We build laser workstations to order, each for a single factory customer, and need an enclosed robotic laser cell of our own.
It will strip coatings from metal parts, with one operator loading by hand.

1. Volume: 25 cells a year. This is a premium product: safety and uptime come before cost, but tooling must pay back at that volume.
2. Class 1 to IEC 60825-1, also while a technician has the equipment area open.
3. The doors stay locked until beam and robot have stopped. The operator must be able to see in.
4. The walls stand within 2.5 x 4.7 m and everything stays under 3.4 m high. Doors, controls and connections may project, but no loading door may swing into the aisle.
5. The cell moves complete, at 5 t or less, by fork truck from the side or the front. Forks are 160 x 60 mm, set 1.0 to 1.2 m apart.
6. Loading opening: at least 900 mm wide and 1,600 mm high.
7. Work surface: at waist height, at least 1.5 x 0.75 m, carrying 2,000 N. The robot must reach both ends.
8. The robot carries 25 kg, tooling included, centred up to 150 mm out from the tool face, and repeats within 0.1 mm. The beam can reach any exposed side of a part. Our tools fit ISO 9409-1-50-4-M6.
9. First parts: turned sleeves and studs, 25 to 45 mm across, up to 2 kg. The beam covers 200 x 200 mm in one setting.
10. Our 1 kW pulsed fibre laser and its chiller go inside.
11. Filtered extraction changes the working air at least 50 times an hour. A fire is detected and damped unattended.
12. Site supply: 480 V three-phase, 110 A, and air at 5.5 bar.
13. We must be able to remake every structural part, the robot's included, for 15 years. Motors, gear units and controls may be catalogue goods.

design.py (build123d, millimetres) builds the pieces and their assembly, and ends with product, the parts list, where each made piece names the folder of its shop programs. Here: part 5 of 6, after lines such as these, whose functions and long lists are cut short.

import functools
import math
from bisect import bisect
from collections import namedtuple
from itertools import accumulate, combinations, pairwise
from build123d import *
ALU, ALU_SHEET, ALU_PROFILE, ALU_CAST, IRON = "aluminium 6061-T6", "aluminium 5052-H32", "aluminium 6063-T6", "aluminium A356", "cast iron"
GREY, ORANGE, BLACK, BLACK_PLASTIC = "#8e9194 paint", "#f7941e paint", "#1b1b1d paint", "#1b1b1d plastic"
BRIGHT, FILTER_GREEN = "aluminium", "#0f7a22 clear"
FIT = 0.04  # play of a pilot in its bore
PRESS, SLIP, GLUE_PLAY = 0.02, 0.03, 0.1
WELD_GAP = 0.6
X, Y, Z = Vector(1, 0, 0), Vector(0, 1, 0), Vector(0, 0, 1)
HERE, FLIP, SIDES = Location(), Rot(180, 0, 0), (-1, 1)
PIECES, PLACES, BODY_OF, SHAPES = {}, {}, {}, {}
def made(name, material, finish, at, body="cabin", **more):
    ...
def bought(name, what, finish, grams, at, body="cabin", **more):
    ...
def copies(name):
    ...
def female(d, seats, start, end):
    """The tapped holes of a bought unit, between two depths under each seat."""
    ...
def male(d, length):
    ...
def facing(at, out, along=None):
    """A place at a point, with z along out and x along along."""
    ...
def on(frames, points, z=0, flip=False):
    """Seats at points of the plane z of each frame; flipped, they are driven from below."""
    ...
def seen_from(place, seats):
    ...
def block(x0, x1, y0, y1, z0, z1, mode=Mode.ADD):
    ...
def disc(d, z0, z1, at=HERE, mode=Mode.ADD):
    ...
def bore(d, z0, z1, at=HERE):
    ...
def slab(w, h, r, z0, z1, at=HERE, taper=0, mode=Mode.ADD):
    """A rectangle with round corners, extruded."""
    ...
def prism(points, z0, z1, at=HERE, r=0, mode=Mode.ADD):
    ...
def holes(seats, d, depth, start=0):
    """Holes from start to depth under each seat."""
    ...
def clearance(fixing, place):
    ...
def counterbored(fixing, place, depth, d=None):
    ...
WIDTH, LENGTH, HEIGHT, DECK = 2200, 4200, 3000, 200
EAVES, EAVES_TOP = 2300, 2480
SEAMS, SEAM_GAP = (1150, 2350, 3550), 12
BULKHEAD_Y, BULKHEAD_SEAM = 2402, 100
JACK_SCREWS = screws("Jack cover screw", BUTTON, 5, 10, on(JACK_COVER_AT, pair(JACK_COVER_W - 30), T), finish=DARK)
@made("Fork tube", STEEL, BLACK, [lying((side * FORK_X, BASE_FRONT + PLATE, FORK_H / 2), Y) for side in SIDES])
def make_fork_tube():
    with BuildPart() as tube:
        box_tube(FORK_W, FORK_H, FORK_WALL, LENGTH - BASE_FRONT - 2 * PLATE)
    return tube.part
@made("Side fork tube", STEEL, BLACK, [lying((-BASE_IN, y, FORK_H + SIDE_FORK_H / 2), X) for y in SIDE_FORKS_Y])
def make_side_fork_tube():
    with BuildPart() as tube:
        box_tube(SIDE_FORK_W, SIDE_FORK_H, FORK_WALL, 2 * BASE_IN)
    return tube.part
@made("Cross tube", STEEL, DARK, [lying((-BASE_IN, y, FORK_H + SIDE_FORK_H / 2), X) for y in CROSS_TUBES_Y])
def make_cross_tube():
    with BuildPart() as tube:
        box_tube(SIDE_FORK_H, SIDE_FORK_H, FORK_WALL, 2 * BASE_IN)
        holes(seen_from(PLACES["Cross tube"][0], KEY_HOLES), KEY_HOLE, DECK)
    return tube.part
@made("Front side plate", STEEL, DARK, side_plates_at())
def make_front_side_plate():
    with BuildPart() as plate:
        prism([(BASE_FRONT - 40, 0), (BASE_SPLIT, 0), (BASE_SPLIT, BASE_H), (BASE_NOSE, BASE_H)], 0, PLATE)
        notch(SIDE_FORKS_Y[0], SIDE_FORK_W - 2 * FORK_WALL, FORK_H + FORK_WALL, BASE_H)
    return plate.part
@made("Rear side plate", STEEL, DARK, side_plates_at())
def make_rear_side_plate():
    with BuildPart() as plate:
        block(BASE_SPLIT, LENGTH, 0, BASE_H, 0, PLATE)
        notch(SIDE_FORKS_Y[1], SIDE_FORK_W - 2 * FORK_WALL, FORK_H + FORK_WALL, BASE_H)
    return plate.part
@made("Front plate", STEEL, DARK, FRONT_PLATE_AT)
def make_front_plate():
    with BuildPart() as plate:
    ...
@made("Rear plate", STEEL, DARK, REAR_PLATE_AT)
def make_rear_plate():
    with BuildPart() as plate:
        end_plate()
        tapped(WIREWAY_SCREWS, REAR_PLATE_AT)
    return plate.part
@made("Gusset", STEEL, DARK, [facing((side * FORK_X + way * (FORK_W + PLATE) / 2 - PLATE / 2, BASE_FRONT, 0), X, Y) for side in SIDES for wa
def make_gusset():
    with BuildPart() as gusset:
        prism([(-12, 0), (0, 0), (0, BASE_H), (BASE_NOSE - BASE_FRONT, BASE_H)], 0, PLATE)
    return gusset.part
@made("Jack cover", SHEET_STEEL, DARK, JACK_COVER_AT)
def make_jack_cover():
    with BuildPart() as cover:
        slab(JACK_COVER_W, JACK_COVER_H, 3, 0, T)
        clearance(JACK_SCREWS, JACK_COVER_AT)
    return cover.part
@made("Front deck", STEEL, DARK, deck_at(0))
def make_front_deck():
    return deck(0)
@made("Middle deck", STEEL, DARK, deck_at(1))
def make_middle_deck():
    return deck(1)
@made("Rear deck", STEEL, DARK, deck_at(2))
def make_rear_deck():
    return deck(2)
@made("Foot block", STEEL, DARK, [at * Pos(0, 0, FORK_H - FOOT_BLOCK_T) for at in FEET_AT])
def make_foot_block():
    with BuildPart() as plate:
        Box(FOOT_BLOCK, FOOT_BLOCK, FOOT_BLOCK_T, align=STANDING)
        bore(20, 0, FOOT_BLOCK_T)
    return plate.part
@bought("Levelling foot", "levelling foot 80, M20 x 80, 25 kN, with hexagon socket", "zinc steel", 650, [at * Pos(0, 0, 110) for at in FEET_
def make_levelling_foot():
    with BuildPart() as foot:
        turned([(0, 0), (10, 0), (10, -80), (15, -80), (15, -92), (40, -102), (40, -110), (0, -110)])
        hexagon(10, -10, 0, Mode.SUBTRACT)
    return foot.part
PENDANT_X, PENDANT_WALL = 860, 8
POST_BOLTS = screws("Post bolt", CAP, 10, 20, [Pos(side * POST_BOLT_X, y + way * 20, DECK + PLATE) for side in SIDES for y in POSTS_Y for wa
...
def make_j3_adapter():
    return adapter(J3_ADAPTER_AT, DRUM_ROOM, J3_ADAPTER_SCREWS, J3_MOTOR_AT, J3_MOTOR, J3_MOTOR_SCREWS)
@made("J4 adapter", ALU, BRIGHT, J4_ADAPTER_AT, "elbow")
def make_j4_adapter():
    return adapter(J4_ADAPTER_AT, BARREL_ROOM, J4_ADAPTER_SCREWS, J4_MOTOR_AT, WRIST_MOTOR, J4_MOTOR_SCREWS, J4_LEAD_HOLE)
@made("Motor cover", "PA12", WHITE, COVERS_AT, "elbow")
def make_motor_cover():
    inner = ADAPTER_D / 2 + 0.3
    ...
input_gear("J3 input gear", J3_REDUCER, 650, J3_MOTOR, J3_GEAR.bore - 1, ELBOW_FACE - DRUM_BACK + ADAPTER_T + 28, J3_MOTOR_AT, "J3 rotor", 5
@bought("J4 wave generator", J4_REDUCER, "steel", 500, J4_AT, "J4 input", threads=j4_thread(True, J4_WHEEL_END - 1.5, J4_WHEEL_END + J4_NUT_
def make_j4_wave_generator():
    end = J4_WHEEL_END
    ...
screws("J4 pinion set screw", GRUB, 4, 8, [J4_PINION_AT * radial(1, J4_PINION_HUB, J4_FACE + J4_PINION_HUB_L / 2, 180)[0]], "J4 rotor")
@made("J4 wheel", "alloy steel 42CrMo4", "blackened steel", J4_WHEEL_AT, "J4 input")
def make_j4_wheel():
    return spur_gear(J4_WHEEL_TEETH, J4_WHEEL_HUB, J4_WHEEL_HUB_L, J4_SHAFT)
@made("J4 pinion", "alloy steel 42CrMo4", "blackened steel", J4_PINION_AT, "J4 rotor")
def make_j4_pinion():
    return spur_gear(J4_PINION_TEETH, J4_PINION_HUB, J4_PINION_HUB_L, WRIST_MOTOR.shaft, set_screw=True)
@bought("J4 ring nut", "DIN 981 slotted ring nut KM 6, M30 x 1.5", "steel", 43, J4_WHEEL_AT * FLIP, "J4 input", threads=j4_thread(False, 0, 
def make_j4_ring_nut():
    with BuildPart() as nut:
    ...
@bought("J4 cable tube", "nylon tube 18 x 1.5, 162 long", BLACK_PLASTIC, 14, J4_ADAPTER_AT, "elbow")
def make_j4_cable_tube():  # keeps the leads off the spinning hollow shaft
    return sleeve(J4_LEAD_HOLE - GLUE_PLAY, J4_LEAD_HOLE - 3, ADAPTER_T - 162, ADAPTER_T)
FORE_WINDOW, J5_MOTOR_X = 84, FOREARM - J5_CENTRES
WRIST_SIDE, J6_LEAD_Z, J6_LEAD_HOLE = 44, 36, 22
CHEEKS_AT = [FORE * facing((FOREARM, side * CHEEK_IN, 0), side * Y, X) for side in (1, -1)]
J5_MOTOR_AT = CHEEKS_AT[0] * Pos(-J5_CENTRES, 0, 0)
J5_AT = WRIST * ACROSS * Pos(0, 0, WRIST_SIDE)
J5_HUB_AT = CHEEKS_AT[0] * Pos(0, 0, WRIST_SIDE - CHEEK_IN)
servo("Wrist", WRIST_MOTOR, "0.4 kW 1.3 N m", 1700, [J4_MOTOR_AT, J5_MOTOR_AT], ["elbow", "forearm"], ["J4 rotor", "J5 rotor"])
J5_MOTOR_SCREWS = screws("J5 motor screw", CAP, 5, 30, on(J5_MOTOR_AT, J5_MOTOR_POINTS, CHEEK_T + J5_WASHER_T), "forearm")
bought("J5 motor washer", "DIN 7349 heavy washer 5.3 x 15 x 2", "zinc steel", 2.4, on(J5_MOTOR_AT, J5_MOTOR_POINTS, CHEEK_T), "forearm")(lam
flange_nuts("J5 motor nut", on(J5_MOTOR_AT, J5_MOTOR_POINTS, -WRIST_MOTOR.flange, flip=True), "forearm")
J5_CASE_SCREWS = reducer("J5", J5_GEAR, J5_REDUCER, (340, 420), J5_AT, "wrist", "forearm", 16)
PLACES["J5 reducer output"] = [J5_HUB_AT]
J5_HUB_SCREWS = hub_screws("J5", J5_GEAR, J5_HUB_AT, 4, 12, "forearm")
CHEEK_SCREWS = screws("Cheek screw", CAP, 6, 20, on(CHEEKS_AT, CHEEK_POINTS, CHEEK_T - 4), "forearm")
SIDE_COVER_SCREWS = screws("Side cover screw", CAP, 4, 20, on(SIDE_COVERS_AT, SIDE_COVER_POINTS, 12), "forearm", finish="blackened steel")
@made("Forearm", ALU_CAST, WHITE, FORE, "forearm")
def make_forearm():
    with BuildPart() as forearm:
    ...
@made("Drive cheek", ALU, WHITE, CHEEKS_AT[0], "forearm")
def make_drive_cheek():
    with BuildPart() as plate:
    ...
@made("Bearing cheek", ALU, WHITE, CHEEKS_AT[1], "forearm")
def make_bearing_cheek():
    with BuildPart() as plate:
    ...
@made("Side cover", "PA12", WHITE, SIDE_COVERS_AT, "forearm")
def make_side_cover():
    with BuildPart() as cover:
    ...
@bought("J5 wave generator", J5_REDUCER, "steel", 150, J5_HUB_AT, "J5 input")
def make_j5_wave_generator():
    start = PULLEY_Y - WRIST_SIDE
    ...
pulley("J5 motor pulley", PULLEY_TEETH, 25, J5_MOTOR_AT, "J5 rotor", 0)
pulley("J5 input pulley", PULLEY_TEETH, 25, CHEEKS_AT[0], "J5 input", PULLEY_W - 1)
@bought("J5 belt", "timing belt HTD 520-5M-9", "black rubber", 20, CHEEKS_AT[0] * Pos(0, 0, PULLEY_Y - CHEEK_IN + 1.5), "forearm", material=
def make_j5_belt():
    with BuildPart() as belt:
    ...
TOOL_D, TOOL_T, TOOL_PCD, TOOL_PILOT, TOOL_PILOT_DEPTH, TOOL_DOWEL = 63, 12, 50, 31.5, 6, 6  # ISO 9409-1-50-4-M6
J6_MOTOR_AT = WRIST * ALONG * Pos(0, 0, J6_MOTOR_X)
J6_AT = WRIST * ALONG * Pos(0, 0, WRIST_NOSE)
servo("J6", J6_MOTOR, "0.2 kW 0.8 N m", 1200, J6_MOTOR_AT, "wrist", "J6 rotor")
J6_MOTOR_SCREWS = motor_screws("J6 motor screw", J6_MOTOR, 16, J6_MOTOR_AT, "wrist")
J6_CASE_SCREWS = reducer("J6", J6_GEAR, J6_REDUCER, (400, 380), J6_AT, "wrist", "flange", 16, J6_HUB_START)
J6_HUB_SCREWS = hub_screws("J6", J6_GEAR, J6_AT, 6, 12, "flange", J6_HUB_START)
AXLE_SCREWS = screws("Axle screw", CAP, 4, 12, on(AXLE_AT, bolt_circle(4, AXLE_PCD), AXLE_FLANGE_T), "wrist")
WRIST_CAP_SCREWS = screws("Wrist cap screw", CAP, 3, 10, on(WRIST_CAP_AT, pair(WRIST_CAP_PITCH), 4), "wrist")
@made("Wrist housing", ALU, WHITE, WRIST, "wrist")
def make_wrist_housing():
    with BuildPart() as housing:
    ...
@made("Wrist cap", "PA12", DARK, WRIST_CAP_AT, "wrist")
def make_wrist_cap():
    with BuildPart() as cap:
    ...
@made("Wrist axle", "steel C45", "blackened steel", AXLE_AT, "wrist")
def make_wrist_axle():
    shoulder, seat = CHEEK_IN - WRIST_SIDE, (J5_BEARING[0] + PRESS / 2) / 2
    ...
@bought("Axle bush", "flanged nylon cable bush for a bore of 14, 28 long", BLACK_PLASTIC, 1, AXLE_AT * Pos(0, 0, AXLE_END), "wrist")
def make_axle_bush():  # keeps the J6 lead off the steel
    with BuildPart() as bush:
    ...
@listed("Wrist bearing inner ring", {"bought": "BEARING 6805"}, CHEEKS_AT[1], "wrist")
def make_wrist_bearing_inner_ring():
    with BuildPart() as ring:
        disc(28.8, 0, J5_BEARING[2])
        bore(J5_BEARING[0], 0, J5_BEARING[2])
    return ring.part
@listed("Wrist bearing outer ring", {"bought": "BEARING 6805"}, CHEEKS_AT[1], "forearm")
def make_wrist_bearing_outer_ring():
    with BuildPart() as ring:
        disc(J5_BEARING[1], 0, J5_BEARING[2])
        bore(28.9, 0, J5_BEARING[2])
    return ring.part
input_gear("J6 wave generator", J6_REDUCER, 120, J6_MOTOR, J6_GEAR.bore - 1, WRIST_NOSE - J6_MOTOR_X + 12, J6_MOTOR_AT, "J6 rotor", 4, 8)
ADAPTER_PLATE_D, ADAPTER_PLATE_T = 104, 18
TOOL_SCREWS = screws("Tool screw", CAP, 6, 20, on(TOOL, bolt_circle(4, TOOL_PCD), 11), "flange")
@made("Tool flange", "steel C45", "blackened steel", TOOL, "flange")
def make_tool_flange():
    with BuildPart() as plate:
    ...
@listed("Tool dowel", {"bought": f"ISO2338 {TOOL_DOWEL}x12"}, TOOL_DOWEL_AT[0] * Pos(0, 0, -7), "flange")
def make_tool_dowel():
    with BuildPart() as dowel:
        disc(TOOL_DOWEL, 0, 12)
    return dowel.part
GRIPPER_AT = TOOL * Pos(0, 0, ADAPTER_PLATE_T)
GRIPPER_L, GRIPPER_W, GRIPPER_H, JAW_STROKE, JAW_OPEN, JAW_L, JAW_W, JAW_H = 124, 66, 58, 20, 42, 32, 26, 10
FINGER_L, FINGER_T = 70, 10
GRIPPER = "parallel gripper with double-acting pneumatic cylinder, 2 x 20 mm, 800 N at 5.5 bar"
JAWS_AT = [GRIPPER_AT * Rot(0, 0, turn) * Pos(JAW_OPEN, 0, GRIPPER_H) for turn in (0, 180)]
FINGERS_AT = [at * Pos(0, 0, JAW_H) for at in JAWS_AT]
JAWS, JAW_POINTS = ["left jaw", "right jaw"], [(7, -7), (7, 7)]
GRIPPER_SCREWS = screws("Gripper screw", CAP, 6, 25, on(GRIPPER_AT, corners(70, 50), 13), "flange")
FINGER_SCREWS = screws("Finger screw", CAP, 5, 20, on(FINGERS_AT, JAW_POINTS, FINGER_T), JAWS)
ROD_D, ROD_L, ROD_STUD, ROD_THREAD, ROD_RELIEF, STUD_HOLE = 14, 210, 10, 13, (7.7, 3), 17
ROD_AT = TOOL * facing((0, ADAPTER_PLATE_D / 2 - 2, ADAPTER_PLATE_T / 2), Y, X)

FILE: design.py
@made("Gripper adapter", ALU, BLACK, TOOL, "flange")
def make_gripper_adapter():
    with BuildPart() as plate:
        disc(ADAPTER_PLATE_D, 0, ADAPTER_PLATE_T)
        disc(TOOL_PILOT - FIT, 1 - TOOL_PILOT_DEPTH, 0)
        chamfer(plate.edges().filter_by(GeomType.CIRCLE).sort_by(Axis.Z)[0], 0.5)
        counterbored(TOOL_SCREWS, TOOL, ADAPTER_PLATE_T)
        holes(seen_from(TOOL, GRIPPER_SCREWS.seats), 6, 40)
        holes(on(HERE, [(0, TOOL_PCD / 2)], flip=True), TOOL_DOWEL + PRESS, 8)
        holes(seen_from(TOOL, [ROD_AT]), ROD_D + 1, 0, -4)
        holes(seen_from(TOOL, [ROD_AT]), ROD_STUD, STUD_HOLE + 1)
    return plate.part


@bought("Gripper body", GRIPPER, "#d9d6cc paint", 1100, GRIPPER_AT, "flange")
def make_gripper_body():
    with BuildPart() as gripper:
        slab(GRIPPER_L, GRIPPER_W, 6, 0, GRIPPER_H)
        for side in SIDES:
            x0, x1 = side * (JAW_OPEN - JAW_STROKE - JAW_L / 2), side * (JAW_OPEN + JAW_L / 2)
            block(x0, x1, -9.05, 9.05, GRIPPER_H - 8, GRIPPER_H, Mode.SUBTRACT)
            block(x0, x1, -14.05, 14.05, GRIPPER_H - 18.05, GRIPPER_H - 7.95, Mode.SUBTRACT)
        counterbored(GRIPPER_SCREWS, GRIPPER_AT, GRIPPER_H)
    return gripper.part


@bought("Gripper jaw", GRIPPER, "blackened steel", 150, JAWS_AT, JAWS, threads=female(5, on(HERE, JAW_POINTS, JAW_H), 0, 12))
def make_gripper_jaw():
    with BuildPart() as jaw:
        block(-JAW_L / 2, JAW_L / 2, -JAW_W / 2, JAW_W / 2, 0.05, JAW_H)
        block(-JAW_L / 2, JAW_L / 2, -9, 9, -8, 0.05)
        block(-JAW_L / 2, JAW_L / 2, -14, 14, -18, -8)
        holes(on(HERE, JAW_POINTS, JAW_H), 5, 12)
    return jaw.part


def finger_outline():
    inner, outer = -JAW_L / 2, JAW_L / 2
    with BuildSketch(Plane.XZ) as outline:
        Polygon((inner, 0), (outer, 0), (outer, FINGER_T), (inner + 13, FINGER_T), (inner + 13, FINGER_L - 30), (inner + 7, FINGER_L), (inner, FINGER_L), align=None)
        fillet(outline.vertices().sort_by_distance((inner + 13, FINGER_T, 0))[0], 5.5)
    return outline.sketch


@made("Finger", ALU, BRIGHT, FINGERS_AT, JAWS)
def make_finger():
    with BuildPart() as finger:
        extrude(finger_outline(), JAW_W / 2, both=True)
        clearance(FINGER_SCREWS, FINGERS_AT[0])
    return finger.part


# ---------------------------------------------------------------- dress pack

CONDUIT, CLAMP_D, CLAMP_W, CLAMP_UP = 32, 58, 30, 40
DRESS_BAR_X, DRESS_CLAMPS_Y = -168, (-66, 255)
DRESS_AT = ELBOW * DRESS_PAD
DRESS_CLAMPS = [facing((DRESS_BAR_X, DRESS_CLAMPS_Y[1], DRESS_T), Z, X), facing((-10, DRESS_CLAMPS_Y[0], DRESS_T), Z, X)]
RING_OUT, RING_D = -58, 88
RING_AT = ROD_AT * Pos(0, 0, ROD_L)


@made("Dress plate", ALU, "#c9cbcc paint", DRESS_AT, "elbow")
def make_dress_plate():
    near, far = DRESS_CLAMPS_Y[0] - 22, DRESS_CLAMPS_Y[1] + 22
    with BuildPart() as plate:
        prism([(30, 28), (DRESS_BAR_X + 28, 28), (DRESS_BAR_X + 28, far), (DRESS_BAR_X - 28, far), (DRESS_BAR_X - 28, -90), (DRESS_BAR_X + 28, -90), (DRESS_BAR_X + 28, -28), (-35, -28), (-35, near), (15, near), (15, -28), (30, -28)], 0, DRESS_T, r=6)
        clearance(DRESS_SCREWS, DRESS_AT)
        holes(DRESS_CLAMPS, 8, DRESS_T)
    return plate.part


@bought("Conduit clamp", "conduit clamp NW 29 with M8 stud", "#b9bbbd plastic", 90, [UPPER * ARM_CLAMP] + [DRESS_AT * at for at in DRESS_CLAMPS], ["upper arm", "elbow", "elbow"], threads=male(8, DRESS_T))
def make_conduit_clamp():
    eye = facing((0, 0, CLAMP_UP), X)
    with BuildPart() as clamp:
        disc(8, -DRESS_T, 0)
        slab(CLAMP_W - 2, 34, 4, 0, CLAMP_UP / 2)
        disc(CLAMP_D, -CLAMP_W / 2, CLAMP_W / 2, eye)
        bore(CONDUIT + 4, -CLAMP_W / 2, CLAMP_W / 2, eye)
    return clamp.part


@made("Dress rod", "stainless steel 303", BLACK, ROD_AT, "flange", threads=male(ROD_STUD, ROD_THREAD))
def make_dress_rod():
    with BuildPart() as rod:
        disc(ROD_D, 0, ROD_L)
        disc(ROD_STUD, -ROD_THREAD, -ROD_RELIEF[1])
        disc(ROD_RELIEF[0], -ROD_RELIEF[1], 0)
        holes([Pos(0, 0, ROD_L)], 8, STUD_HOLE)
    return rod.part


@bought("Dress ring", "ball-joint conduit holder NW 29 with M8 stud", "#8183d6 plastic", 180, RING_AT, "flange", threads=male(8, 10))
def make_dress_ring():
    eye = facing((RING_OUT, 0, 12), Y)
    with BuildPart() as ring:
        disc(RING_D, -18, 18, eye)
        fillet(ring.edges().filter_by(GeomType.CIRCLE), 8)
        block(RING_OUT, 12, -9, 9, 0, 24)
        disc(8, -10, 0)
        bore(CONDUIT + 10, -18, 18, eye)
    return ring.part

# ================================================================ joins, joints and drives


def every(*names):
    return [f"{name}-{k + 1}" for name in names for k in range(len(PLACES[name]))]


def point(place, *local):
    return [round(v, 3) for v in (place * Pos(*local)).position]


def heading(place, direction=Z):
    return [round(v, 6) + 0.0 for v in (place * Pos(direction)).position - place.position]


def welded(*names):
    """A weld wherever two copies of these pieces meet."""
    solids = dict(zip(every(*names), (copy for name in names for copy in copies(name))))
    boxes = {name: solid.bounding_box() for name, solid in solids.items()}

    def meet(a, b):
        shared = sorted(min(p, q) - max(r, s) for p, q, r, s in zip(boxes[a].max, boxes[b].max, boxes[a].min, boxes[b].min))
        return shared[0] > -WELD_GAP and shared[1] > 1 and solids[a].distance_to(solids[b]) < WELD_GAP

    return [[a, b, "weld"] for a, b in combinations(solids, 2) if meet(a, b)]


def joined(how, names, to):
    return [[copy, to, how] for copy in every(*names)]


def hinge(name, on_body, moves, place, axis, travel=None, **more):
    return {"name": name, "type": "hinge", "on": on_body, "moves": moves, "at": point(place), "axis": heading(place, axis), **({"range": list(travel)} if travel else {}), **more}


def slide(name, on_body, place, axis, travel):
    return {"name": name, "type": "slide", "on": on_body, "moves": name, "at": point(place), "axis": heading(place, axis), "range": [0, travel]}


def geared(follows, drive, ratio, *between):
    return {"follows": follows, "drive": drive, "ratio": ratio, "between": list(between), "unit": True}


WELDMENTS = [
    ("Fork tube", "Side fork tube", "Cross tube", "Front plate", "Rear plate", "Front side plate", "Rear side plate", "Gusset", "Foot block", "Front deck", "Middle deck", "Rear deck"),
    ("Post foot", "Post", "Sill", "Jamb", "Lintel", "Left eaves", "Right eaves", "Rear beam", "Bulkhead beam", "Chamber beam", "Bay beam", "Pendant post", "Light baffle", "Hinge pin", "Latch hook"),
    ("Post", "Liner baffle"),
    ("Door leaf", "Door carrier", "Window seat", "Handle pad"),
    ("Door carrier", "Striker", "Keeper"),
    ("Left middle door", "Left rear door", "Left hinge socket", "Side window seat"),
    ("Right middle door", "Right rear door", "Right hinge socket"),
    ("Console case", "Console floor bar", "Console roof bar"),
    ("Wireway", "Wireway flange"),
    ("Drop tube", "Console plate"),
    ("Table foot", "Table leg", "Table rail", "Table end rail"),
    ("Plenum", "Dust box"),
    ("Drum shell", "Drum front", "Drum back", "Main duct", "Drum saddle", "Right branch", "Left branch"),
    ("Scanner lid", "Hanger tube", "Hanger plate"),
    ("Exhaust flange", "Exhaust duct"),
    ("Riser foot", "Riser tube", "Riser top"),
]
PRESSED = {
    "Foot dowel-1": "Riser top-1", "Diamond pin-1": "Riser top-1", "Tool dowel-1": "Tool flange-1",
    "Wrist bearing inner ring-1": "Wrist axle-1", "Wrist bearing outer ring-1": "Bearing cheek-1",
}
GLUED = {
    "J1 cable tube-1": "Turret-1", "J4 cable tube-1": "J4 adapter-1", "Axle bush-1": "Wrist axle-1",
    "Door seal-1": "Door leaf-1", "Door seal-2": "Door leaf-2", "Bulkhead seal-1": "Left bulkhead-1", "Bulkhead seal-2": "Right bulkhead-1",
    "Door pane tape-1": "Window seat-1", "Door pane tape-2": "Window seat-2", "Side pane tape-1": "Side window seat-1",
}

# Each axis: the link before it, the link that it moves, its frame, direction and range, its motor, and its rated and peak torque and speed.
# The ranges are the arm's own. In the cell its safe position monitor keeps it off deck, table, walls and ceiling, which a range can't say
Drive = namedtuple("Drive", "on moves place axis limits motor copy rated peak speed")
AXES = {
    "J1": Drive("cabin", "turret", TURRET, Z, (-170, 170), "J1", 1, 610, 1500, 210),
    "J2": Drive("turret", "upper arm", UPPER, Y, (-100, 160), "J2", 1, 1240, 2200, 210),
    "J3": Drive("upper arm", "elbow", ELBOW, Y, (-124, 176), "J3", 1, 420, 900, 265),
    "J4": Drive("elbow", "forearm", FORE, X, (-200, 200), "Wrist", 1, 66, 160, 420),
    "J5": Drive("forearm", "wrist", WRIST, Y, (-140, 140), "Wrist", 2, 66, 160, 420),
    "J6": Drive("wrist", "flange", TOOL, Z, (-270, 270), "J6", 1, 32, 60, 720),
}
J1_RATIO, J2_RATIO, J3_RATIO, J5_RATIO, WAVE_RATIO = 120, 130, 110, 80, 50
J1_STAGE = J1_WHEEL_D / (2 * J1_CENTRES - J1_WHEEL_D)
MIRRORS, MIRROR_RANGE = BODY_OF["Galvo mirror"], (-10, 10)
# Each service door: how far it opens, and the two copies that meet there.
SWINGS = dict(zip(SERVICE_DOORS, [(160.6, "Left middle door-1", "Pull-2"), (180.3, "Left rear door-1", "Left column-1"), (160.6, "Right middle door-1", "Pull-4"), (105.9, "Right rear door-1", "Filter regulator-1")]))
DOOR_AXES = dict(zip(SERVICE_DOORS, [(at, math.copysign(1, at.position.X) * Z) for at in HINGES_AT[::2]]))

JOINTS = [
    *[hinge(name, a.on, a.moves, a.place, a.axis, [limit - POSE[name] for limit in a.limits]) for name, a in AXES.items()],
    hinge("J1 centre gear", "turret", "J1 centre gear", J1_AT, -Z),
    hinge("J1 rotor", "turret", "J1 rotor", J1_MOTOR_AT, -Z),
    hinge("J2 rotor", "turret", "J2 rotor", J2_MOTOR_AT, Z),
    hinge("J3 rotor", "elbow", "J3 rotor", J3_MOTOR_AT, Z),
    hinge("J4 input", "elbow", "J4 input", J4_AT, -Z),
    hinge("J4 rotor", "elbow", "J4 rotor", J4_MOTOR_AT, Z),
    hinge("J5 input", "forearm", "J5 input", J5_HUB_AT, Z),
    hinge("J5 rotor", "forearm", "J5 rotor", J5_MOTOR_AT, Z),
    hinge("J6 rotor", "wrist", "J6 rotor", J6_MOTOR_AT, Z),
    *[slide(jaw, "flange", at, -X, JAW_STROKE) for jaw, at in zip(JAWS, JAWS_AT)],
    *[hinge(name, "cabin", name, at, Z, MIRROR_RANGE) for name, at in zip(MIRRORS, GALVOS_AT)],
    *[slide(door, "cabin", at, -X, DOOR_TRAVEL) for door, at in zip(DOORS, DOORS_AT)],
    *[slide(name, "cabin", at, -math.copysign(1, at.position.X) * X, DOOR_TRAVEL / 2) for name, at in zip(MIDDLES, MIDDLES_AT)],
    *[slide(bolt, "cabin", at, Z, BOLT_STROKE) for bolt, at in zip(BOLTS, PLACES["Lock bolt"])],
    *[hinge(door, "cabin", door, *DOOR_AXES[door], (0, SWINGS[door][0]), lifts_off=True, after={latch: 90}) for door, latch in zip(SERVICE_DOORS, LATCHES)],
    *[hinge(latch, door, latch, at, Z, (0, 90), holds_by=[f"Latch housing-{k}", f"Latch insert-{k}"]) for k, (latch, door, at) in enumerate(zip(LATCHES, SERVICE_DOORS, LATCHES_AT), 1)],
    hinge("swing", "cabin", "swing arm", SWING_AT, Z, SWING_RANGE, holds_by=["Wall joint-1", "Wall swivel-1"]),
    hinge("console", "swing arm", "console", DROP_AT * Pos(0, 0, ELBOW_BOTTOM), Z, CONSOLE_RANGE, holds_by=["Elbow joint-1", "Elbow swivel-1"]),
]
STOPS = [
    *[{"joint": door, "at": at, "between": [f"Striker-{k}", f"Door buffer-{k}"]} for door, ends in zip(DOORS, ((2, 1), (3, 4))) for at, k in zip((0, DOOR_TRAVEL), ends)],
    *[{"joint": bolt, "at": at, "between": [f"Lock bolt-{k}", f"Guard lock-{k}"]} for k, bolt in enumerate(BOLTS, 1) for at in (0, BOLT_STROKE)],
    *[{"joint": door, "at": 0, "between": [leaf, f"Latch hook-{k}"]} for k, (door, (_, leaf, _)) in enumerate(SWINGS.items(), 1)],
    *[{"joint": door, "at": angle, "between": meeting} for door, (angle, *meeting) in SWINGS.items()],
    *[{"joint": latch, "at": at, "between": [f"Latch insert-{k}", f"Latch housing-{k}"]} for k, latch in enumerate(LATCHES, 1) for at in (0, 90)],
    *[{"joint": jaw, "at": at, "between": [f"Gripper jaw-{k}", "Gripper body-1"]} for k, jaw in enumerate(JAWS, 1) for at in (0, JAW_STROKE)],
    *[{"joint": "swing", "at": at, "between": ["Wall swivel-1", "Wall joint-1"]} for at in SWING_RANGE],
    *[{"joint": "console", "at": at, "between": ["Elbow swivel-1", "Elbow joint-1"]} for at in CONSOLE_RANGE],
]
# The teeth of bought reducers, pulleys and belt aren't drawn
COUPLES = [
    geared("J1 centre gear", "J1", J1_RATIO / J1_STAGE, "J1 centre gear-1", "J1 reducer output-1"),
    geared("J1 rotor", "J1 centre gear", -J1_STAGE, "J1 pinion-1", "J1 centre gear-1"),
    geared("J2 rotor", "J2", J2_RATIO, "J2 input gear-1", "J2 reducer output-1"),
    geared("J3 rotor", "J3", -J3_RATIO, "J3 input gear-1", "J3 reducer output-1"),
    geared("J4 input", "J4", WAVE_RATIO, "J4 wave generator-1", "J4 reducer case-1"),
    {"follows": "J4 rotor", "drive": "J4 input", "ratio": -J4_WHEEL_TEETH / J4_PINION_TEETH, "between": ["J4 pinion-1", "J4 wheel-1"]},
    geared("J5 input", "J5", J5_RATIO, "J5 wave generator-1", "J5 reducer case-1"),
    {"follows": "J5 rotor", "drive": "J5 input", "between": ["J5 motor pulley-1", "J5 input pulley-1"], "belt": "J5 belt-1"},
    geared("J6 rotor", "J6", -WAVE_RATIO, "J6 wave generator-1", "J6 reducer output-1"),
    *[geared(name, door, 0.5, f"Slide middle-{k}", f"Door rail-{k}") for k, (name, door) in enumerate(zip(MIDDLES, BOTH_TWICE), 1)],
]
DRIVES = [
    *[{"joint": name, "by": [f"{a.motor} stator-{a.copy}", f"{a.motor} rotor-{a.copy}"], "rated": a.rated, "peak": a.peak, "speed": a.speed, "brake": True} for name, a in AXES.items()],
    *[{"joint": bolt, "by": [f"Guard lock-{k}", f"Lock bolt-{k}"], "rated": 40, "peak": 40, "speed": 100} for k, bolt in enumerate(BOLTS, 1)],
    # One piston moves both jaws together; each is listed with its half of the force
    *[{"joint": jaw, "by": ["Gripper body-1", f"Gripper jaw-{k}"], "rated": 400, "peak": 400, "speed": 50} for k, jaw in enumerate(JAWS, 1)],
    *[{"joint": name, "by": [f"Galvo-{k}", f"Galvo mirror-{k}"], "rated": 0.1, "peak": 0.4, "speed": 600} for k, name in enumerate(MIRRORS, 1)],
]

# ================================================================ cables and hoses
# Rails:  480 V 3-phase 110 A from the mains inlet in the wireway, through the disconnect to four breakers: contactors 32 A, extractor 16 A, chiller 10 A, power supply 4 A.
#         480 V behind the two safety contactors: robot controller (12 A) and laser (10 A). The emergency stop opens them through the safety controller.
#         24 V 20 A from the power supply: PLC, safety controller, PC, monitor, interface board, lamps, locks, sensors and valves. 48 V 10 A: scanner driver.
# Safety: emergency stop and both guard locks on the safety controller. Two channels each lead from it to the laser's interlock and to the robot controller's stop input, and open with a door or the stop.
#         Reset and the wish to unlock reach it by its bus from the PLC.
# Earth:  from the mains cable to the earth bar, and from there to the deck; each unit on 480 V has an earth core in its cable.
# Arm:    each motor, with its brake and encoder, has one hybrid cable from its drive and brake output in the robot controller (20 A peak; J2 takes 11), by way of the foot connector.
#         J1 and J2 are reached through the hollow J1 reducer, J3 to J6 through the conduit, J5 and J6 on through the hollow J4 shaft, J6 through the wrist axle.
#         The leads of J3 to J6 and the gripper's two hoses stand as one bundle in the foot and as the conduit outside, and are drawn singly from where they leave it
# Others: galvos on the scanner driver; stack light and beacon on the interface board; heat sensor, power meter, mist valve, gripper valve and the extractor's start and airflow contacts on the PLC; monitor, keys and buttons on the PC.
# Air:    the shop's 5.5 bar goes to the open port of each filter regulator. They feed the gripper valve, the mist tank and the extractor's filter cleaning.


def cable(d, *runs, finish="black rubber", bend=3.5):
    """A cable past corners, which come in runs of (body, frame, points). It rounds each at bend diameters, or as widely as there is room."""
    turns = [(body, (frame * Pos(*p)).position) for body, frame, points in runs for p in points]
    legs = [b - a for (_, a), (_, b) in pairwise(turns)]
    wanted = [0, *(bend * d * math.tan(math.radians(a.get_angle(b)) / 2) for a, b in pairwise(legs)), 0]
    room = [min(1, 0.98 * leg.length / max(a + b, 1)) for leg, (a, b) in zip(legs, pairwise(wanted))]
    stations = [(*turns[0], legs[0])]
    for (body, at), reach, (before, after), shares in zip(turns[1:], wanted[1:], pairwise(legs), pairwise(room)):
        reach *= min(shares)
        stations += [(body, at - before.normalized() * reach, before), (body, at + after.normalized() * reach, after)] if reach > 0.5 else [(body, at, after)]
    stations.append((*turns[-1], legs[-1]))
    return {"d": d, "finish": finish, "through": [[body, [round(v, 1) for v in at], [round(v, 3) for v in way.normalized()]] for body, at, way in stations]}


def laid_at(*points):
    return "cabin", HERE, points


def back(run):
    return *run[:2], run[2][::-1]


def terminal(name, across=0, k=0, rise=0):
    """From a device's upper terminals to the front of the cabinet, and up through its top to the height rise."""
    at, top = switchgear_at(name)[k], SWITCHGEAR[name][2][1] / 2
    points = [(across, top, 45), (across, top + 70, 45), (across, top + 140, 170)]
    return "cabin", at, points + [(across, rise - at.position.Z, 170)] * bool(rise)


def board_terminal(across, rise=0):
    top = BOARD_UP + BOARD_T
    return "cabin", BOARD_AT, [(across, 24, top), (across, 24, 190)] + [(across, rise - BOARD_AT.position.Z, 190)] * bool(rise)


def into(unit, x, y, rise):
    """Down from the height rise to the top of a unit in the bay."""
    return "cabin", unit.at, [(x, y, rise - DECK), (x, y, unit.h)]


def gland(name, behind, before, aside=0, up=0):
    x, z, _ = GLANDS[name]
    return laid_at((x + aside, BULKHEAD_Y + behind, z + up), (x + aside, BULKHEAD_Y - before, z + up))


def air_from(k):
    """From a filter regulator through the wall behind it."""
    return "cabin", REGULATORS_AT[k], [(32, 0, 62), (65, 0, 62), (65, 0, -160)]


def on_valve(y, rise):
    return "cabin", VALVE_AT, [(0, y, rise), (0, y, VALVE_H)]


def ceiling_gland(name, x, y, down):
    gx, gy = CEILING_GLANDS[name]
    return laid_at((gx + x, BULKHEAD_Y + 200, ATTIC), (gx + x, gy + y, ATTIC), (gx + x, gy + y, down))


def pendant(aside):
    """Over the ceiling, down the pendant post, and through both swivels and the drop tube."""
    return (
        laid_at((PENDANT_X + aside, BULKHEAD_Y + 200, ATTIC), (PENDANT_X + aside, PENDANT_POST_AT.position.Y, ATTIC)),
        ("cabin", WALL_JOINT_AT, [(aside, PENDANT_POST_AT.position.Y, 0), (aside, -PIVOT_OUT, 0)]),
        ("swing arm", SWING_AT, [(0, aside, 15), (SWING_REACH, aside, 15)]),
        ("console", DROP_AT, [(aside, 0, CONSOLE_TOP + 100), (aside, 0, CONSOLE_TOP - 50)]),
    )


def through_the_foot(x, y, top):
    return ("cabin", FOOT, [(SOCKET.position.X, y, SOCKET.position.Z + x), (-x, y, SOCKET.position.Z + x)]), ("turret", TURRET, [(-x, y, TURRET_BOTTOM), (-x, y, top)])


def eye(body, place, reach, axis=X):
    return body, place, [tuple(way * reach * axis) for way in SIDES]


def into_the_cover(along, up, end):
    """From the conduit through the hole of the J4 motor's cover."""
    x = BARREL_BACK - COVER_CABLE_Z + along
    return "elbow", ELBOW, [BRANCH, (BRANCH[0], -150, BRANCH[2] - 20), (x, -150, ELBOW_UP + up), (x, end, ELBOW_UP + up)]


def through_the_barrel(aside):
    return into_the_cover(-aside, 3, aside), ("elbow", ELBOW, [(BARREL_BACK - 20, aside, ELBOW_UP), (BARREL_FRONT, aside, ELBOW_UP)])


OVERHEAD, ATTIC = 2150, EAVES_TOP + 40
BRANCH = (-95, DRESS_CLAMPS_Y[0], DRESS_PAD.position.Z + DRESS_T + CLAMP_UP)  # where the motors' leads leave the conduit
CLAMP_EYES = [at * Pos(0, 0, CLAMP_UP) for at in PLACES["Conduit clamp"]]
RING_EYE = RING_AT * Pos(RING_OUT, 0, 12)
WIREWAY_BACK = LENGTH + WIREWAY_D - 22
GREY_CABLE, EARTH_WIRE, AIR_HOSE, WATER_HOSE = "#6d7174 plastic", "#9db82a plastic", "#2f6fc4 plastic", "#1f3f8f plastic"

CABLES = [
    # Power
    cable(26, laid_at((MAINS_AT.position.X - MAINS_W / 2, WIREWAY_BACK, 228), (700, WIREWAY_BACK, 228), (700, 4040, 228), (700, 4040, OVERHEAD + 100), (-560, 3400, OVERHEAD + 100), (-560, 2700, OVERHEAD + 100), (-740, 2700, 2000), (-740, 2700, 1760)),
          ("cabin", switchgear_at("Disconnect")[0], [(0, 170, 50), (0, 85, 50)])),
    cable(20, terminal("Disconnect", -42), back(terminal("Branch breakers", 95))),
    cable(12, terminal("Branch breakers", 60), back(terminal("Contactor", 20))),
    cable(12, terminal("Contactor", -20), back(terminal("Contactor", 20, 1))),
    cable(6, terminal("Branch breakers", -80), back(terminal("Power supply", 50))),
    cable(14, terminal("Contactor", -20, 1, 1850), into(CONTROLLER, -100, -200, 1850)),
    cable(14, terminal("Contactor", 0, 1, OVERHEAD), laid_at((-300, 3300, OVERHEAD), (400, 3300, OVERHEAD)), into(LASER, 100, 335, OVERHEAD)),
    cable(12, terminal("Branch breakers", 25, rise=OVERHEAD - 50), into(EXTRACTOR, -200, -250, OVERHEAD - 50)),
    cable(12, terminal("Branch breakers", -25, rise=OVERHEAD + 40), laid_at((-500, 3480, OVERHEAD + 40)), into(CHILLER, -200, 200, OVERHEAD + 40)),
    cable(9, terminal("Disconnect", -24), back(terminal("Earth bar", 40)), finish=EARTH_WIRE),
    cable(7, terminal("Earth bar", -30, rise=1760), laid_at((-560, 2820, 1760), (-560, 2960, 330)), ("cabin", EARTH_AT, [(0, -100, 4.6), (0, -36, 4.6)]), finish=EARTH_WIRE),
    *[cable(5, terminal("Power supply", 35 - 12 * k), back(terminal(name, -40)), finish=GREY_CABLE) for k, name in enumerate(("PLC", "Safety controller", "Industrial PC"))],
    cable(5, terminal("Power supply", -5), back(board_terminal(-40)), finish=GREY_CABLE),
    # Control
    cable(6, terminal("PLC", -110), back(board_terminal(-10)), finish=GREY_CABLE),
    cable(6, terminal("PLC", 0), back(terminal("Industrial PC", 0)), finish=GREY_CABLE),
    *[cable(4, terminal("Safety controller", 40 - 10 * k), back(terminal("Contactor", 31, k)), finish=GREY_CABLE) for k in range(2)],
    cable(5, terminal("Safety controller", 47), back(terminal("PLC", -125)), finish=GREY_CABLE),
    cable(6, terminal("Safety controller", 20, rise=1950), into(CONTROLLER, 20, -200, 1950), finish=GREY_CABLE),
    cable(6, terminal("Safety controller", 0, rise=OVERHEAD + 70), laid_at((-300, 2900, OVERHEAD + 70)), into(LASER, 100, -65, OVERHEAD + 70), finish=GREY_CABLE),
    cable(6, terminal("PLC", -30, rise=OVERHEAD - 50), into(EXTRACTOR, -200, -310, OVERHEAD - 50), finish=GREY_CABLE),
    cable(6, terminal("PLC", -90, rise=1900), into(CONTROLLER, -40, -200, 1900), finish=GREY_CABLE),
    cable(6, terminal("Industrial PC", -100, rise=OVERHEAD + 30), laid_at((-300, 2850, OVERHEAD + 30)), into(LASER, 100, -115, OVERHEAD + 30), finish=GREY_CABLE),
    cable(5, terminal("PLC", -70, rise=OVERHEAD + 60), laid_at((-400, 3420, OVERHEAD + 60)), into(MIST_TANK, 0, -45, OVERHEAD + 60), finish=GREY_CABLE),
    cable(6, terminal("PLC", 20, rise=OVERHEAD - 80), laid_at((-250, 2465, OVERHEAD - 80)), gland("meter", 63, 60), ("cabin", POWER_METER_AT, [(-52, 0, 60)]), finish=GREY_CABLE),
    cable(5, terminal("PLC", -50, rise=1830), laid_at((-420, 2755, 1830)), on_valve(55, 200), finish=GREY_CABLE),
    cable(5, terminal("PLC", 30, rise=1800), laid_at((-366, 2520, 1800)), gland("sensor", 118, 22), ("cabin", HEAT_SENSOR_AT, [(0, -20, 20)]), finish=GREY_CABLE),
    *[cable(6, board_terminal(20 + 15 * k, ATTIC), laid_at((lamp.position.X, BULKHEAD_Y + 200, ATTIC)), ("cabin", lamp, [(0, ATTIC - lamp.position.Z, -80), (0, 0, -80), (0, 0, 0)]), finish=GREY_CABLE) for k, lamp in enumerate((BEACON_AT, STACK_AT))],
    *[cable(6, terminal("Safety controller", 10 * side, rise=ATTIC), ceiling_gland("front", 0, 14 * side, 2330), ("cabin", lock, [(0, -85, -150), (0, -85, 35), (0, -50, 35)]), finish=GREY_CABLE) for side, lock in zip(SIDES, LOCKS_AT)],
    cable(7, terminal("Safety controller", -25, rise=ATTIC), *pendant(4), ("console", EMERGENCY_AT, [(0, 0, -105), (0, 0, -45)])),
    cable(7, terminal("Industrial PC", -60, rise=ATTIC), *pendant(-4), ("console", MONITOR_AT, [(70, 60, -105), (70, 60, -55)])),
    *[cable(2, ("console", MONITOR_AT, [(150, 80 - 40 * k + 4 * side, -55), (150, 80 - 40 * k + 4 * side, -85)]), ("console", at, [(0, 4 * side, -85), (0, 4 * side, -45)]), finish=GREY_CABLE)
      for k, at in enumerate(BUTTONS_AT) for side in SIDES],
    *[cable(3, ("console", PLACES[name][0], [(x, y, 10), (x, y + 25, 10)]), ("console", LEAD_HOLE, [(3 * side, 240, SHELF_DROP - 14), (3 * side, 0, SHELF_DROP - 14), (3 * side, 0, -40)]),
            ("console", MONITOR_AT, [(120 + 8 * side, -145, -89), (120 + 8 * side, -145, -55)]), bend=60) for side, name, x, y in zip(SIDES, ("Keyboard", "Mouse"), (200, 0), (80, 55))],
    # Beam
    cable(14, ("cabin", LASER.at, [(120, -250, LASER.h), (120, -250, GLANDS["fibre"][1] - DECK)]), gland("fibre", 20, 250), ("cabin", COLLIMATOR_AT, [(0, 0, 300), (0, 0, 170)]), finish="#e8c81c plastic", bend=14.5),
    *[cable(8, source, gland("scanner", 120, 142, 5 * side), ("cabin", DRIVER_AT, [(5 * side, 0, 240)])) for side, source in zip(SIDES, (terminal("Industrial PC", -20, rise=OVERHEAD), terminal("Power supply", 20, rise=OVERHEAD)))],
    *[cable(5, ("cabin", DRIVER_AT, [(4 * side, 0, 0), (4 * side, 0, -55)]), ("cabin", galvo, ends), finish=GREY_CABLE)
      for side, galvo, ends in zip(SIDES, GALVOS_AT, ([(0, 0, -94), (0, 0, -72)], [(0, 170, -55), (0, 18, -55)]))],
    # Water and air
    *[cable(19, ("cabin", CHILLER.at, [(-200, 60 * side - 250, CHILLER.h), (-200, 60 * side - 250, CHILLER.h + 120)]), into(LASER, 60 * side - 150, 400, DECK + CHILLER.h + 120), finish=WATER_HOSE) for side in SIDES],
    *[cable(16, ("right rear door", COUPLING_AT, [(60 * side, 0, 0), (60 * side, 0, -110 + 14 * side), (240 + 14 * side, -330, -110 + 14 * side)]),
            laid_at((944 + 14 * side, 3370, 330), (944 + 14 * side, 3474 + 10 * side, 660), (520 + 12 * side, 3560 + 30 * side, 660)), ("cabin", CHILLER.at, [(30 * side - 240, -CHILLER.d / 2, 460)]), finish=WATER_HOSE) for side in SIDES],
    *[cable(8, back(into(MIST_TANK, 45 * side, 0, ATTIC)), laid_at((300 + 10 * side, 2700, ATTIC)), ceiling_gland("mist", 10 * side, 0, 2357), laid_at((nozzle.position.X, SEAMS[0] - 44, 2357)), finish="#e6e7e5 plastic")
      for side, nozzle in zip(SIDES, PLACES["Mist nozzle"])],
    cable(8, air_from(0), laid_at((900, 3640, 1750), (-470, 3420, 1750), (-470, 3420, 420)), on_valve(25, 220), finish=AIR_HOSE),
    cable(8, air_from(1), into(MIST_TANK, 0, 45, 1405), finish=AIR_HOSE),
    cable(8, air_from(2), laid_at((900, 3600, OVERHEAD + 80)), into(EXTRACTOR, 200, 250, OVERHEAD + 80), finish=AIR_HOSE),
    *[cable(6, back(on_valve(12 * side - 30, 130 + 6 * side)), gland("arm", 120, 200, 11, 4 * side), laid_at((-530, 1900, 560 + 4 * side)), ("cabin", FOOT * SOCKET, [(15, 5 * side, 120), (15, 5 * side, 40)]), finish=AIR_HOSE)
      for side in SIDES],
    # Arm
    cable(24, ("cabin", CONTROLLER.at, [(160, -CONTROLLER.d / 2, 60)]), gland("arm", 100, 330, -6), ("cabin", FOOT * SOCKET, [(0, 0, 200), (0, 0, 40)])),
    cable(9, *through_the_foot(0, -11, 320), ("turret", J1_MOTOR_AT, [(125, -5, -52), (J1_MOTOR.square / 2, 20, -52)])),
    cable(9, *through_the_foot(10, -3, 325), ("turret", J2_MOTOR_AT, [(0, 110, -70), (0, J2_MOTOR.square / 2, -70)])),
    cable(17, *through_the_foot(-4, 5, 350), ("turret", TURRET, [(-120, 5, 350)])),
    cable(CONDUIT, ("turret", TURRET, [(-110, 5, 350), (-290, 5, 350), (-270, 330, 230)]), ("upper arm", UPPER, [(20, 310, -140)]), eye("upper arm", CLAMP_EYES[0], 100), ("upper arm", UPPER, [(150, 232, 440), (245, 222, 720)]),
          back(eye("elbow", CLAMP_EYES[1], 110)), ("elbow", ELBOW, [(-390, 390, 190), (-480, 200, 230), (-350, 20, 340)]), eye("elbow", CLAMP_EYES[2], 130), ("forearm", FORE, [(420, -70, 150), (700, -62, 200)]),
          ("flange", RING_EYE, [(0, 120, 0), (0, -30, 0)]), bend=8),
    *[cable(6, ("flange", RING_EYE, [(0, -20, 3.5 * side), (0, -70, 3.5 * side)]), ("flange", GRIPPER_AT, [(-110, 90, 50 + 4 * side), (-115, 0, 25 + 6 * side), (-GRIPPER_L / 2, 0, 25 + 6 * side)]), finish="#5a2a26 plastic", bend=8)
      for side in SIDES],
    cable(8, ("elbow", ELBOW, [BRANCH, (-95, -125, 340), (-170, -125, 200), (-160, -118, 0)]), ("elbow", J3_ADAPTER_AT, [(-J3_MOTOR.square / 2, 0, COVER_CABLE_Z)])),
    cable(6, into_the_cover(0, -5, -62), ("elbow", ELBOW, [(BARREL_BACK - COVER_CABLE_Z, -WRIST_MOTOR.square / 2, ELBOW_UP - J4_CENTRES + 10)])),
    cable(6, *through_the_barrel(3.2), ("forearm", FORE, [(150, 3.2, 0), (J5_MOTOR_X - 90, -20, 0), (J5_MOTOR_X - WRIST_MOTOR.square / 2, -20, 0)])),
    cable(6, *through_the_barrel(-3.2), ("forearm", FORE, [(150, -3.2, 0), (J5_MOTOR_X - 110, -5, J6_LEAD_Z), (J5_MOTOR_X, -5, J6_LEAD_Z), (J5_MOTOR_X, -83, J6_LEAD_Z), (FOREARM - 70, -83, 0), (FOREARM, -83, 0)]),
          ("wrist", WRIST, [(0, -J6_MOTOR.square / 2, 0)])),
]

# ================================================================ order of assembly


def put(what, way, travel):
    return [{"put": what if isinstance(what, list) else [what], "from": list(way), "travel": travel}]


def batches(name, way_of, only=None):
    """The copies of a piece, by the way that they come."""
    ways = {}
    for k, (copy, at) in enumerate(zip(every(name), PLACES[name])):
        if only is None or k in only:
            ways.setdefault(way_of(at), []).append(copy)
    return ways.items()


def fit(name, travel, along=Z, only=None):
    """Brings copies in along an axis of their own."""
    return [step for way, batch in batches(name, lambda at: tuple(heading(at, along)), only) for step in put(batch, way, travel)]


def thread_in(name, moves_of, only=None):
    """Brings copies in round corners; moves_of gives the moves outward from a place."""
    moves = lambda at: tuple(tuple(round(v, 1) + 0.0 for v in move) for move in moves_of(at))
    return [{"put": batch, "path": [list(move) for move in path]} for path, batch in batches(name, moves, only)]


def over_the_wall(at):
    """A panel's screw comes down through the open roof, and crosses to the wall above all that stands inside."""
    return (2100 - at.position.Z) * Z, 136 * Vector(heading(at, X)), 1000 * Z


def from_the_room(at):
    """What is fixed to the inside of a wall comes down through the open roof beside it."""
    return (150 if abs(heading(at)[1]) else 104) * Vector(heading(at)), 2400 * Z


def drive(*names, only=None):
    return [step for name in names for step in fit(name, float(PIECES[name]["bought"].split("x")[-1]) + 10, only=only)]


def mount(name, travel, fixing, along=Z):
    return fit(name, travel, along) + drive(fixing)


def lower(*names, travel=300):
    return [step for name in names for step in put(every(name), Z, travel)]


def first(*what):
    return [{"put": list(what)}]


def group(name, steps, way=None, travel=0, path=None):
    """What is built aside, and then brought in as one."""
    return [{"group": name, "steps": steps}, {"put": [f"@{name}"], **({"path": path} if path else {"from": list(way), "travel": travel})}]


def motor(name, k=1):
    return [f"{name} {part}-{k}" for part in ("stator", "rotor", "brake", "encoder")]


def gearbox(joint, way, travel, *more):
    """A reducer takes its O-ring, goes into its seat and is screwed down."""
    unit = first(f"{joint} reducer case-1", f"{joint} reducer output-1", *more) + fit(f"{joint} O-ring", 60, -Z)
    return group(f"{joint} reducer", unit, way, travel) + drive(f"{joint} case screw")


def geared_motor(name, gear, at, travel):
    return group(f"{name} drive", first(*motor(name)) + fit(gear, 70) + drive(f"{gear} set screw"), heading(at, -Z), travel)


def wrist_steps():
    cheek_steps = first("Drive cheek-1") + put(motor("Wrist", 2), heading(J5_MOTOR_AT, -Z), 50) + mount("J5 motor washer", 20, "J5 motor screw") + fit("J5 motor nut", 120)
    return [
        *first("Wrist housing-1"), *geared_motor("J6", "J6 wave generator", J6_MOTOR_AT, 130), *drive("J6 motor screw"), *mount("Wrist cap", 40, "Wrist cap screw"),
        *gearbox("J6", heading(J6_AT), 40), *mount("Tool flange", 20, "J6 hub screw"), *fit("Tool dowel", 20),
        *gearbox("J5", heading(J5_AT), 30, "J5 wave generator-1"), *mount("Wrist axle", 20, "Axle screw"), *fit("Axle bush", 40),
        *group("drive cheek", cheek_steps, heading(CHEEKS_AT[0]), 150), *drive("J5 hub screw"),
    ]


def forearm_steps():
    return [
        *first("Forearm-1"), *gearbox("J4", heading(J4_AT), 30, "J4 wave generator-1"),
        *group("wrist", wrist_steps(), heading(CHEEKS_AT[0]), 200), *drive("Cheek screw", only=range(4)),
        *group("bearing cheek", first("Bearing cheek-1") + put(every("Wrist bearing inner ring", "Wrist bearing outer ring"), heading(CHEEKS_AT[1], -Z), 20), heading(CHEEKS_AT[1]), 30),
        *drive("Cheek screw", only=range(4, 8)), *mount("J5 motor pulley", 30, "J5 motor pulley set screw"), *fit("J5 belt", 30),
        *mount("J5 input pulley", 30, "J5 input pulley set screw"), *mount("Side cover", 40, "Side cover screw"),
    ]


def elbow_steps():
    j3 = first("J3 adapter-1") + geared_motor("J3", "J3 input gear", J3_MOTOR_AT, 170) + drive("J3 motor screw")
    pinion = first(*motor("Wrist")) + fit("J4 pinion", 40, -Z) + drive("J4 pinion set screw")
    j4 = first("J4 adapter-1") + group("J4 drive", pinion, heading(J4_MOTOR_AT, -Z), 60) + drive("J4 motor screw") + fit("J4 cable tube", 30, -Z)
    return [
        *first("Elbow-1"), *gearbox("J3", heading(J3_AT), 50), *group("J3 adapter", j3, heading(J3_ADAPTER_AT), 170), *drive("J3 adapter screw"),
        *group("forearm", forearm_steps(), heading(FORE, X), 120), *drive("J4 hub screw"), *fit("J4 wheel", 80, -Z), *fit("J4 ring nut", 30),
        *group("J4 adapter", j4, heading(J4_ADAPTER_AT), 170), *drive("J4 adapter screw"), *mount("Motor cover", 190, "Motor cover screw"),
        *mount("Dress plate", 30, "Dress plate screw"), *fit("Conduit clamp", 30, only=(1, 2)),
    ]


def arm_steps():
    gripper = every("Gripper body", "Gripper jaw")
    return [
        *first("Turret-1"), *fit("J1 cable tube", 80, -Z), *gearbox("J1", -Z, 120, "J1 centre gear-1"), *put("Foot-1", -Z, 60), *drive("J1 hub screw"), *mount("Foot connector", 30, "Connector screw"),
        *geared_motor("J1", "J1 pinion", J1_MOTOR_AT, 120), *drive("J1 motor screw"), *gearbox("J2", heading(J2_AT), 60),
        *geared_motor("J2", "J2 input gear", J2_MOTOR_AT, 120), *drive("J2 motor screw"), *put("Upper arm-1", heading(J2_AT), 150), *drive("J2 hub screw"),
        *group("elbow", elbow_steps(), heading(J3_AT, -Z), 150), *drive("J3 hub screw"), *mount("Hub cap", 30, "Hub cap screw"), *fit("Conduit clamp", 30, only=(0,)),
        *mount("Gripper adapter", 30, "Tool screw"), *put(gripper, heading(TOOL), 30), *drive("Gripper screw"), *mount("Finger", 30, "Finger screw"), *fit("Dress rod", 30), *fit("Dress ring", 30),
    ]


def base_steps():
    return [
        *first(*every("Fork tube")), *lower("Side fork tube", "Cross tube"), *fit("Front plate", 100), *fit("Rear plate", 100, -Z),
        *[step for name in ("Front side plate", "Rear side plate") for side, copy in zip(SIDES, every(name)) for step in put(copy, side * X, 100)],
        *fit("Foot block", 100, -Z), *put(every("Gusset"), -Y, 200), *lower("Front deck", "Middle deck", "Rear deck"), *fit("Levelling foot", 130, -Z), *mount("Jack cover", 200, "Jack cover screw"),
    ]


def bay_steps():
    plate = first("Gear plate-1") + [step for name in SWITCHGEAR for step in fit(name, 50)] + drive("Switchgear screw") + fit("Board spacer", 20) + mount("Interface board", 30, "Board screw")
    cabinet = first("Cabinet-1") + group("gear plate", plate, -X, 320) + drive("Gear plate screw") + mount("Cabinet door", 50, "Cabinet door screw")
    units = [step for name in BAY if name != "Cabinet" for step in lower(name, travel=2000) + drive(f"{name} bolt")]
    return units + group("cabinet", cabinet, Z, 2000) + drive("Cabinet bolt") + mount("Gripper valve", 60, "Valve screw") + mount("Earth lug", 30, "Earth screw")


def table_steps():
    ducts = [*first(*every("Drum saddle")), *lower("Drum shell"), *fit("Drum front", 50, -Z), *fit("Drum back", 50), *fit("Main duct", 50), *fit("Right branch", 60, X), *put(every("Left branch", "Damper knob"), -X, 60)]
    table = [
        *first(*every("Table foot")), *lower("Table leg", "Table rail", "Table end rail", "Slotted beam"), *fit("Table beam screw", 70),
        *group("plenum", first("Plenum-1") + fit("Dust box", 50, -Z) + mount("Dust hatch", 20, "Hatch screw"), Z, 400), *drive("Plenum screw"), *lower("Top beam", "Grate"), *drive("Grate screw"),
        *lower("Tray spacer", "Tray"), *drive("Tray screw"), *lower("Tray knob"),
    ]
    return group("ducts", ducts, -Y, 2600) + drive("Saddle screw") + group("table", table, Z, 800) + drive("Table bolt") + lower(*NESTS, travel=60)


def frame_steps():
    return [
        *first(*every("Post foot")), *lower("Post"), *put("Sill-1", -Y, 200), *put(every("Jamb"), -Y, 200), *put("Lintel-1", -Y, 200),
        *lower("Left eaves", "Right eaves", "Rear beam", "Bulkhead beam", "Chamber beam", "Bay beam", "Pendant post"), *put(every("Light baffle"), -Y, 50),
        *fit("Liner baffle", 60), *fit("Hinge pin", 60, X), *fit("Latch hook", 60, X), *fit("Mist nozzle", 30),
    ]


def scanner_steps():
    galvos = [step for k, at in enumerate(GALVOS_AT, 1) for step in put([f"Galvo-{k}", f"Galvo mirror-{k}"], heading(at, -Z), 100)]
    lid = first("Scanner lid-1") + lower("Hanger tube") + fit("Hanger plate", 50, -Z)
    return [
        *first("Scanner base-1"), *group("galvos", first("Galvo mount-1") + galvos + drive("Galvo screw"), Z, 100), *drive("Galvo mount screw"), *mount("Scan lens", 30, "Lens screw"),
        *lower("Scanner pillar"), *drive("Pillar screw", only=range(4)), *lower("Scanner housing"), *mount("Collimator", 30, "Collimator screw"),
        *group("hanger", lid, Z, 100), *drive("Pillar screw", only=range(4, 8)), *mount("Scanner driver", 30, "Driver screw"),
    ]


def trunking(k):
    return thread_in("Trunking", from_the_room, (k,)) + thread_in("Trunking screw", from_the_room, (2 * k, 2 * k + 1))


def bulkhead_steps():
    grommets = [step for name in GROMMETS if "Bulkhead" in name for step in fit(name, 20)]
    return [*fit("Left bulkhead", 100, -Z), *fit("Right bulkhead", 100, -Z), *drive("Bulkhead screw", only=(0, 1, 4, 5)), *grommets, *fit("Duct grommet", 20), *fit("Bulkhead seal", 30),
            *fit("Heat sensor", 30), *mount("Power meter", 30, "Sensor screw")]


def service_door_steps(k, fittings):
    """A door is fitted out aside, lowered on its pins while it stands open, and shut."""
    door, side = SERVICE_DOORS[k], SIDES[k // 2]
    sockets = every(f"{door.split()[0].capitalize()} hinge socket")[2 * (k % 2):][:2]
    own = lambda name, travel: fit(name, travel, only=(k,))
    steps = [
        *first(f"{door.capitalize()}-1"), *put(sockets, Y, 30), *fittings, *own("Pull", 30), *drive("Pull screw", only=(2 * k, 2 * k + 1)),
        *put([f"Latch housing-{k + 1}", f"Latch insert-{k + 1}"], side * X, 40), *fit("Latch nut", 30, -Z, (k,)),
    ]
    place, axis = DOOR_AXES[door]
    built, hung = group(door, steps, path=[[0, 0, 30], [200 * side, 0, 0]])
    return [built, {**hung, "turn": {"at": point(place), "axis": list(axis), "angle": 90}}]

def wall_steps():
    plain = ("Side panel", "Left column", "Left back panel", "Right back panel", "Front panel")
    column = first("Right column-1") + mount("Column plate", 30, "Column plate screw") + mount("Filter regulator", 30, "Regulator screw")
    wireway = first("Wireway-1") + fit("Wireway flange", 30) + put("Mains inlet-1", X, 200) + drive("Mains inlet screw")
    window = fit("Side window seat", 30) + fit("Side pane tape", 30) + fit("Side pane", 30) + mount("Side window frame", 30, "Side window screw")
    water = mount("Service plate", 30, "Service plate screw") + mount("Water manifold", 30, "Coupling screw") + fit("Coupling nut", 20)
    return [
        *[step for name in plain for step in fit(name, 150, -Z)], *group("right column", column, X, 150),
        *thread_in("Wall screw", over_the_wall), *[step for k, fittings in enumerate(([], window, [], water)) for step in service_door_steps(k, fittings)],
        *thread_in("Latch cam", lambda at: (-6 * Vector(heading(at)), 80 * Y, -130 * Vector(heading(at)), 2000 * Z)), *thread_in("Cam screw", lambda at: (132 * Vector(heading(at)), 80 * Y, 2000 * Z)),
        *thread_in("Front liner", from_the_room), *thread_in("Rear liner", from_the_room), *thread_in("Liner screw", over_the_wall), *trunking(0), *trunking(1),
        *thread_in("Jamb liner", lambda at: (-math.copysign(30, at.position.X) * X, 55 * Y, 2400 * Z)), *thread_in("Jamb liner screw", over_the_wall),
        *fit("Air grommet", 20), *fit("Supply grommet", 20), *group("wireway", wireway, Y, 100), *drive("Wireway screw"),
    ]


def roof_steps():
    tiers = every("Stack light foot", "Blue tier", "Green tier", "Amber tier", "Red tier")
    fascia = first("Fascia-1") + put(tiers, -Y, 30) + put(every("Beacon foot", "Beacon dome"), -Y, 30) + drive("Lamp screw")
    return [
        *put("Left corner-1", -X - Y, 200), *put("Right corner-1", X - Y, 200), *drive("Corner screw"), *mount("Eaves trim", 30, "Trim screw"), *group("fascia", fascia, -Y, 200),
        *lower("Left header", "Right header", "Rear header", "Back header", travel=600), *thread_in("Header screw", lambda at: (20 * Z, 100 * Vector(heading(at, X)), 800 * Z)),
        *lower("Front ceiling", "Rear ceiling", travel=800), *drive("Ceiling screw"), *fit("Ceiling grommet", 20),
        *group("exhaust", first("Exhaust flange-1") + lower("Exhaust duct"), Z, 1100), *drive("Exhaust screw"), *lower("Front roof", "Middle roof", "Rear roof"), *drive("Roof screw"),
    ]

def door_steps(k):
    side, share = SIDES[k], lambda name: range(k * len(PLACES[name]) // 2, (k + 1) * len(PLACES[name]) // 2)
    own = lambda name, travel, along=Z: fit(name, travel, along, share(name))
    fasten = lambda name: drive(name, only=share(name))
    slides = [step for n, wall in enumerate(("Lower wall rail", "Upper wall rail"), 2 * k + 1) for step in put([f"{wall}-{k + 1}", f"Slide middle-{n}", f"Door rail-{n}"], Y, 60)]
    behind = lambda name: put([every(name)[n] for n in share(name)], Y, 100)
    leaf = [
        *first(f"Door leaf-{k + 1}"), *behind("Door carrier"), *behind("Striker"), *behind("Keeper"), *behind("Window seat"), *behind("Handle pad"), *own("Door handle", 30), *fasten("Handle screw"),
        *own("Door pane tape", 100), *own("Door pane", 100), *own("Door skin", 100), *fasten("Skin screw"), *own("Door seal", 20), *slides, *fasten("Door rail screw"),
    ]
    return group(DOORS[k], leaf, -Y, 200)


def console_steps():
    buttons = [step for name in BUTTONS for step in fit(name, 60)] + put(every("Emergency collar", "Emergency mushroom"), heading(CONSOLE), 60) + fit("Button nut", 50, -Z)
    return [
        *first("Console case-1"), *put(every("Console floor bar", "Console roof bar"), heading(CONSOLE, -Z), 120), *fit("Console grommet", 20),
        *group("drop tube", first("Console plate-1") + lower("Drop tube"), Z, 50), *drive("Console screw"),
        *put(every("Shelf bracket"), -Z, 50), *drive("Bracket screw"), *put("Shelf-1", Z, 50), *drive("Shelf screw"), *fit("Pull", 30, only=(4, 5)), *drive("Pull screw", only=range(8, 12)),
        *put(every("Monitor", "Monitor glass"), heading(CONSOLE), 80), *drive("Monitor screw"), *buttons, *mount("Console back", 50, "Console back screw", -Z),
    ]


ORDER = [
    *base_steps(), *group("riser", first("Riser foot-1") + lower("Riser tube", "Riser top"), Z, 400), *drive("Riser bolt"), *lower("Foot dowel", "Diamond pin"), *bulkhead_steps(), *bay_steps(),
    *table_steps(), *group("arm", arm_steps(), Z, 2000), *thread_in("Foot bolt", lambda at: (52 * Z, math.copysign(2000, at.position.X - ARM_X) * X)), *group("frame", frame_steps(), Z, 2400),
    *thread_in("Post bolt", lambda at: (30 * Z, math.copysign(100, SEAMS[0] / 2 - at.position.Y) * Y, math.copysign(400, at.position.X) * X)),
    *thread_in("Bulkhead screw", over_the_wall, (2, 3, 6, 7)), *trunking(2), *group("scanner", scanner_steps(), -Y, 100), *drive("Hanger screw"), *put(every("Guard lock", "Lock bolt"), -Z, 30), *drive("Lock screw"),
    *wall_steps(), *roof_steps(), *mount("Door stop", 50, "Stop screw"), *fit("Door buffer", 20), *door_steps(0), *door_steps(1), *drive("Rail screw"),
    *put(every("Wall joint", "Wall swivel"), -Y, 100), *drive("Wall joint screw"), *fit("Swing beam", 100), *put(every("Elbow joint", "Elbow swivel"), heading(SWING_AT, X), 100), *drive("Swing beam screw"),
    *group("console", console_steps(), -Z, 100), *drive("Drop tube screw"), *lower("Keyboard", "Mouse", travel=60),
]

OVER_TRAY, AT_PART = {"J1": 1.5, "J2": 5.4, "J3": -6.2, "J4": 0, "J5": 36.9, "J6": 94.5}, {"J2": 9.7, "J3": -3.4, "J5": 29.7}
TURNING, IN_FOCUS = {"J1": 60, "J2": 19, "J3": -10, "J5": 10}, {"J1": 164.5, "J2": 28.5, "J3": -0.5, "J4": 64, "J5": -92, "J6": 170}
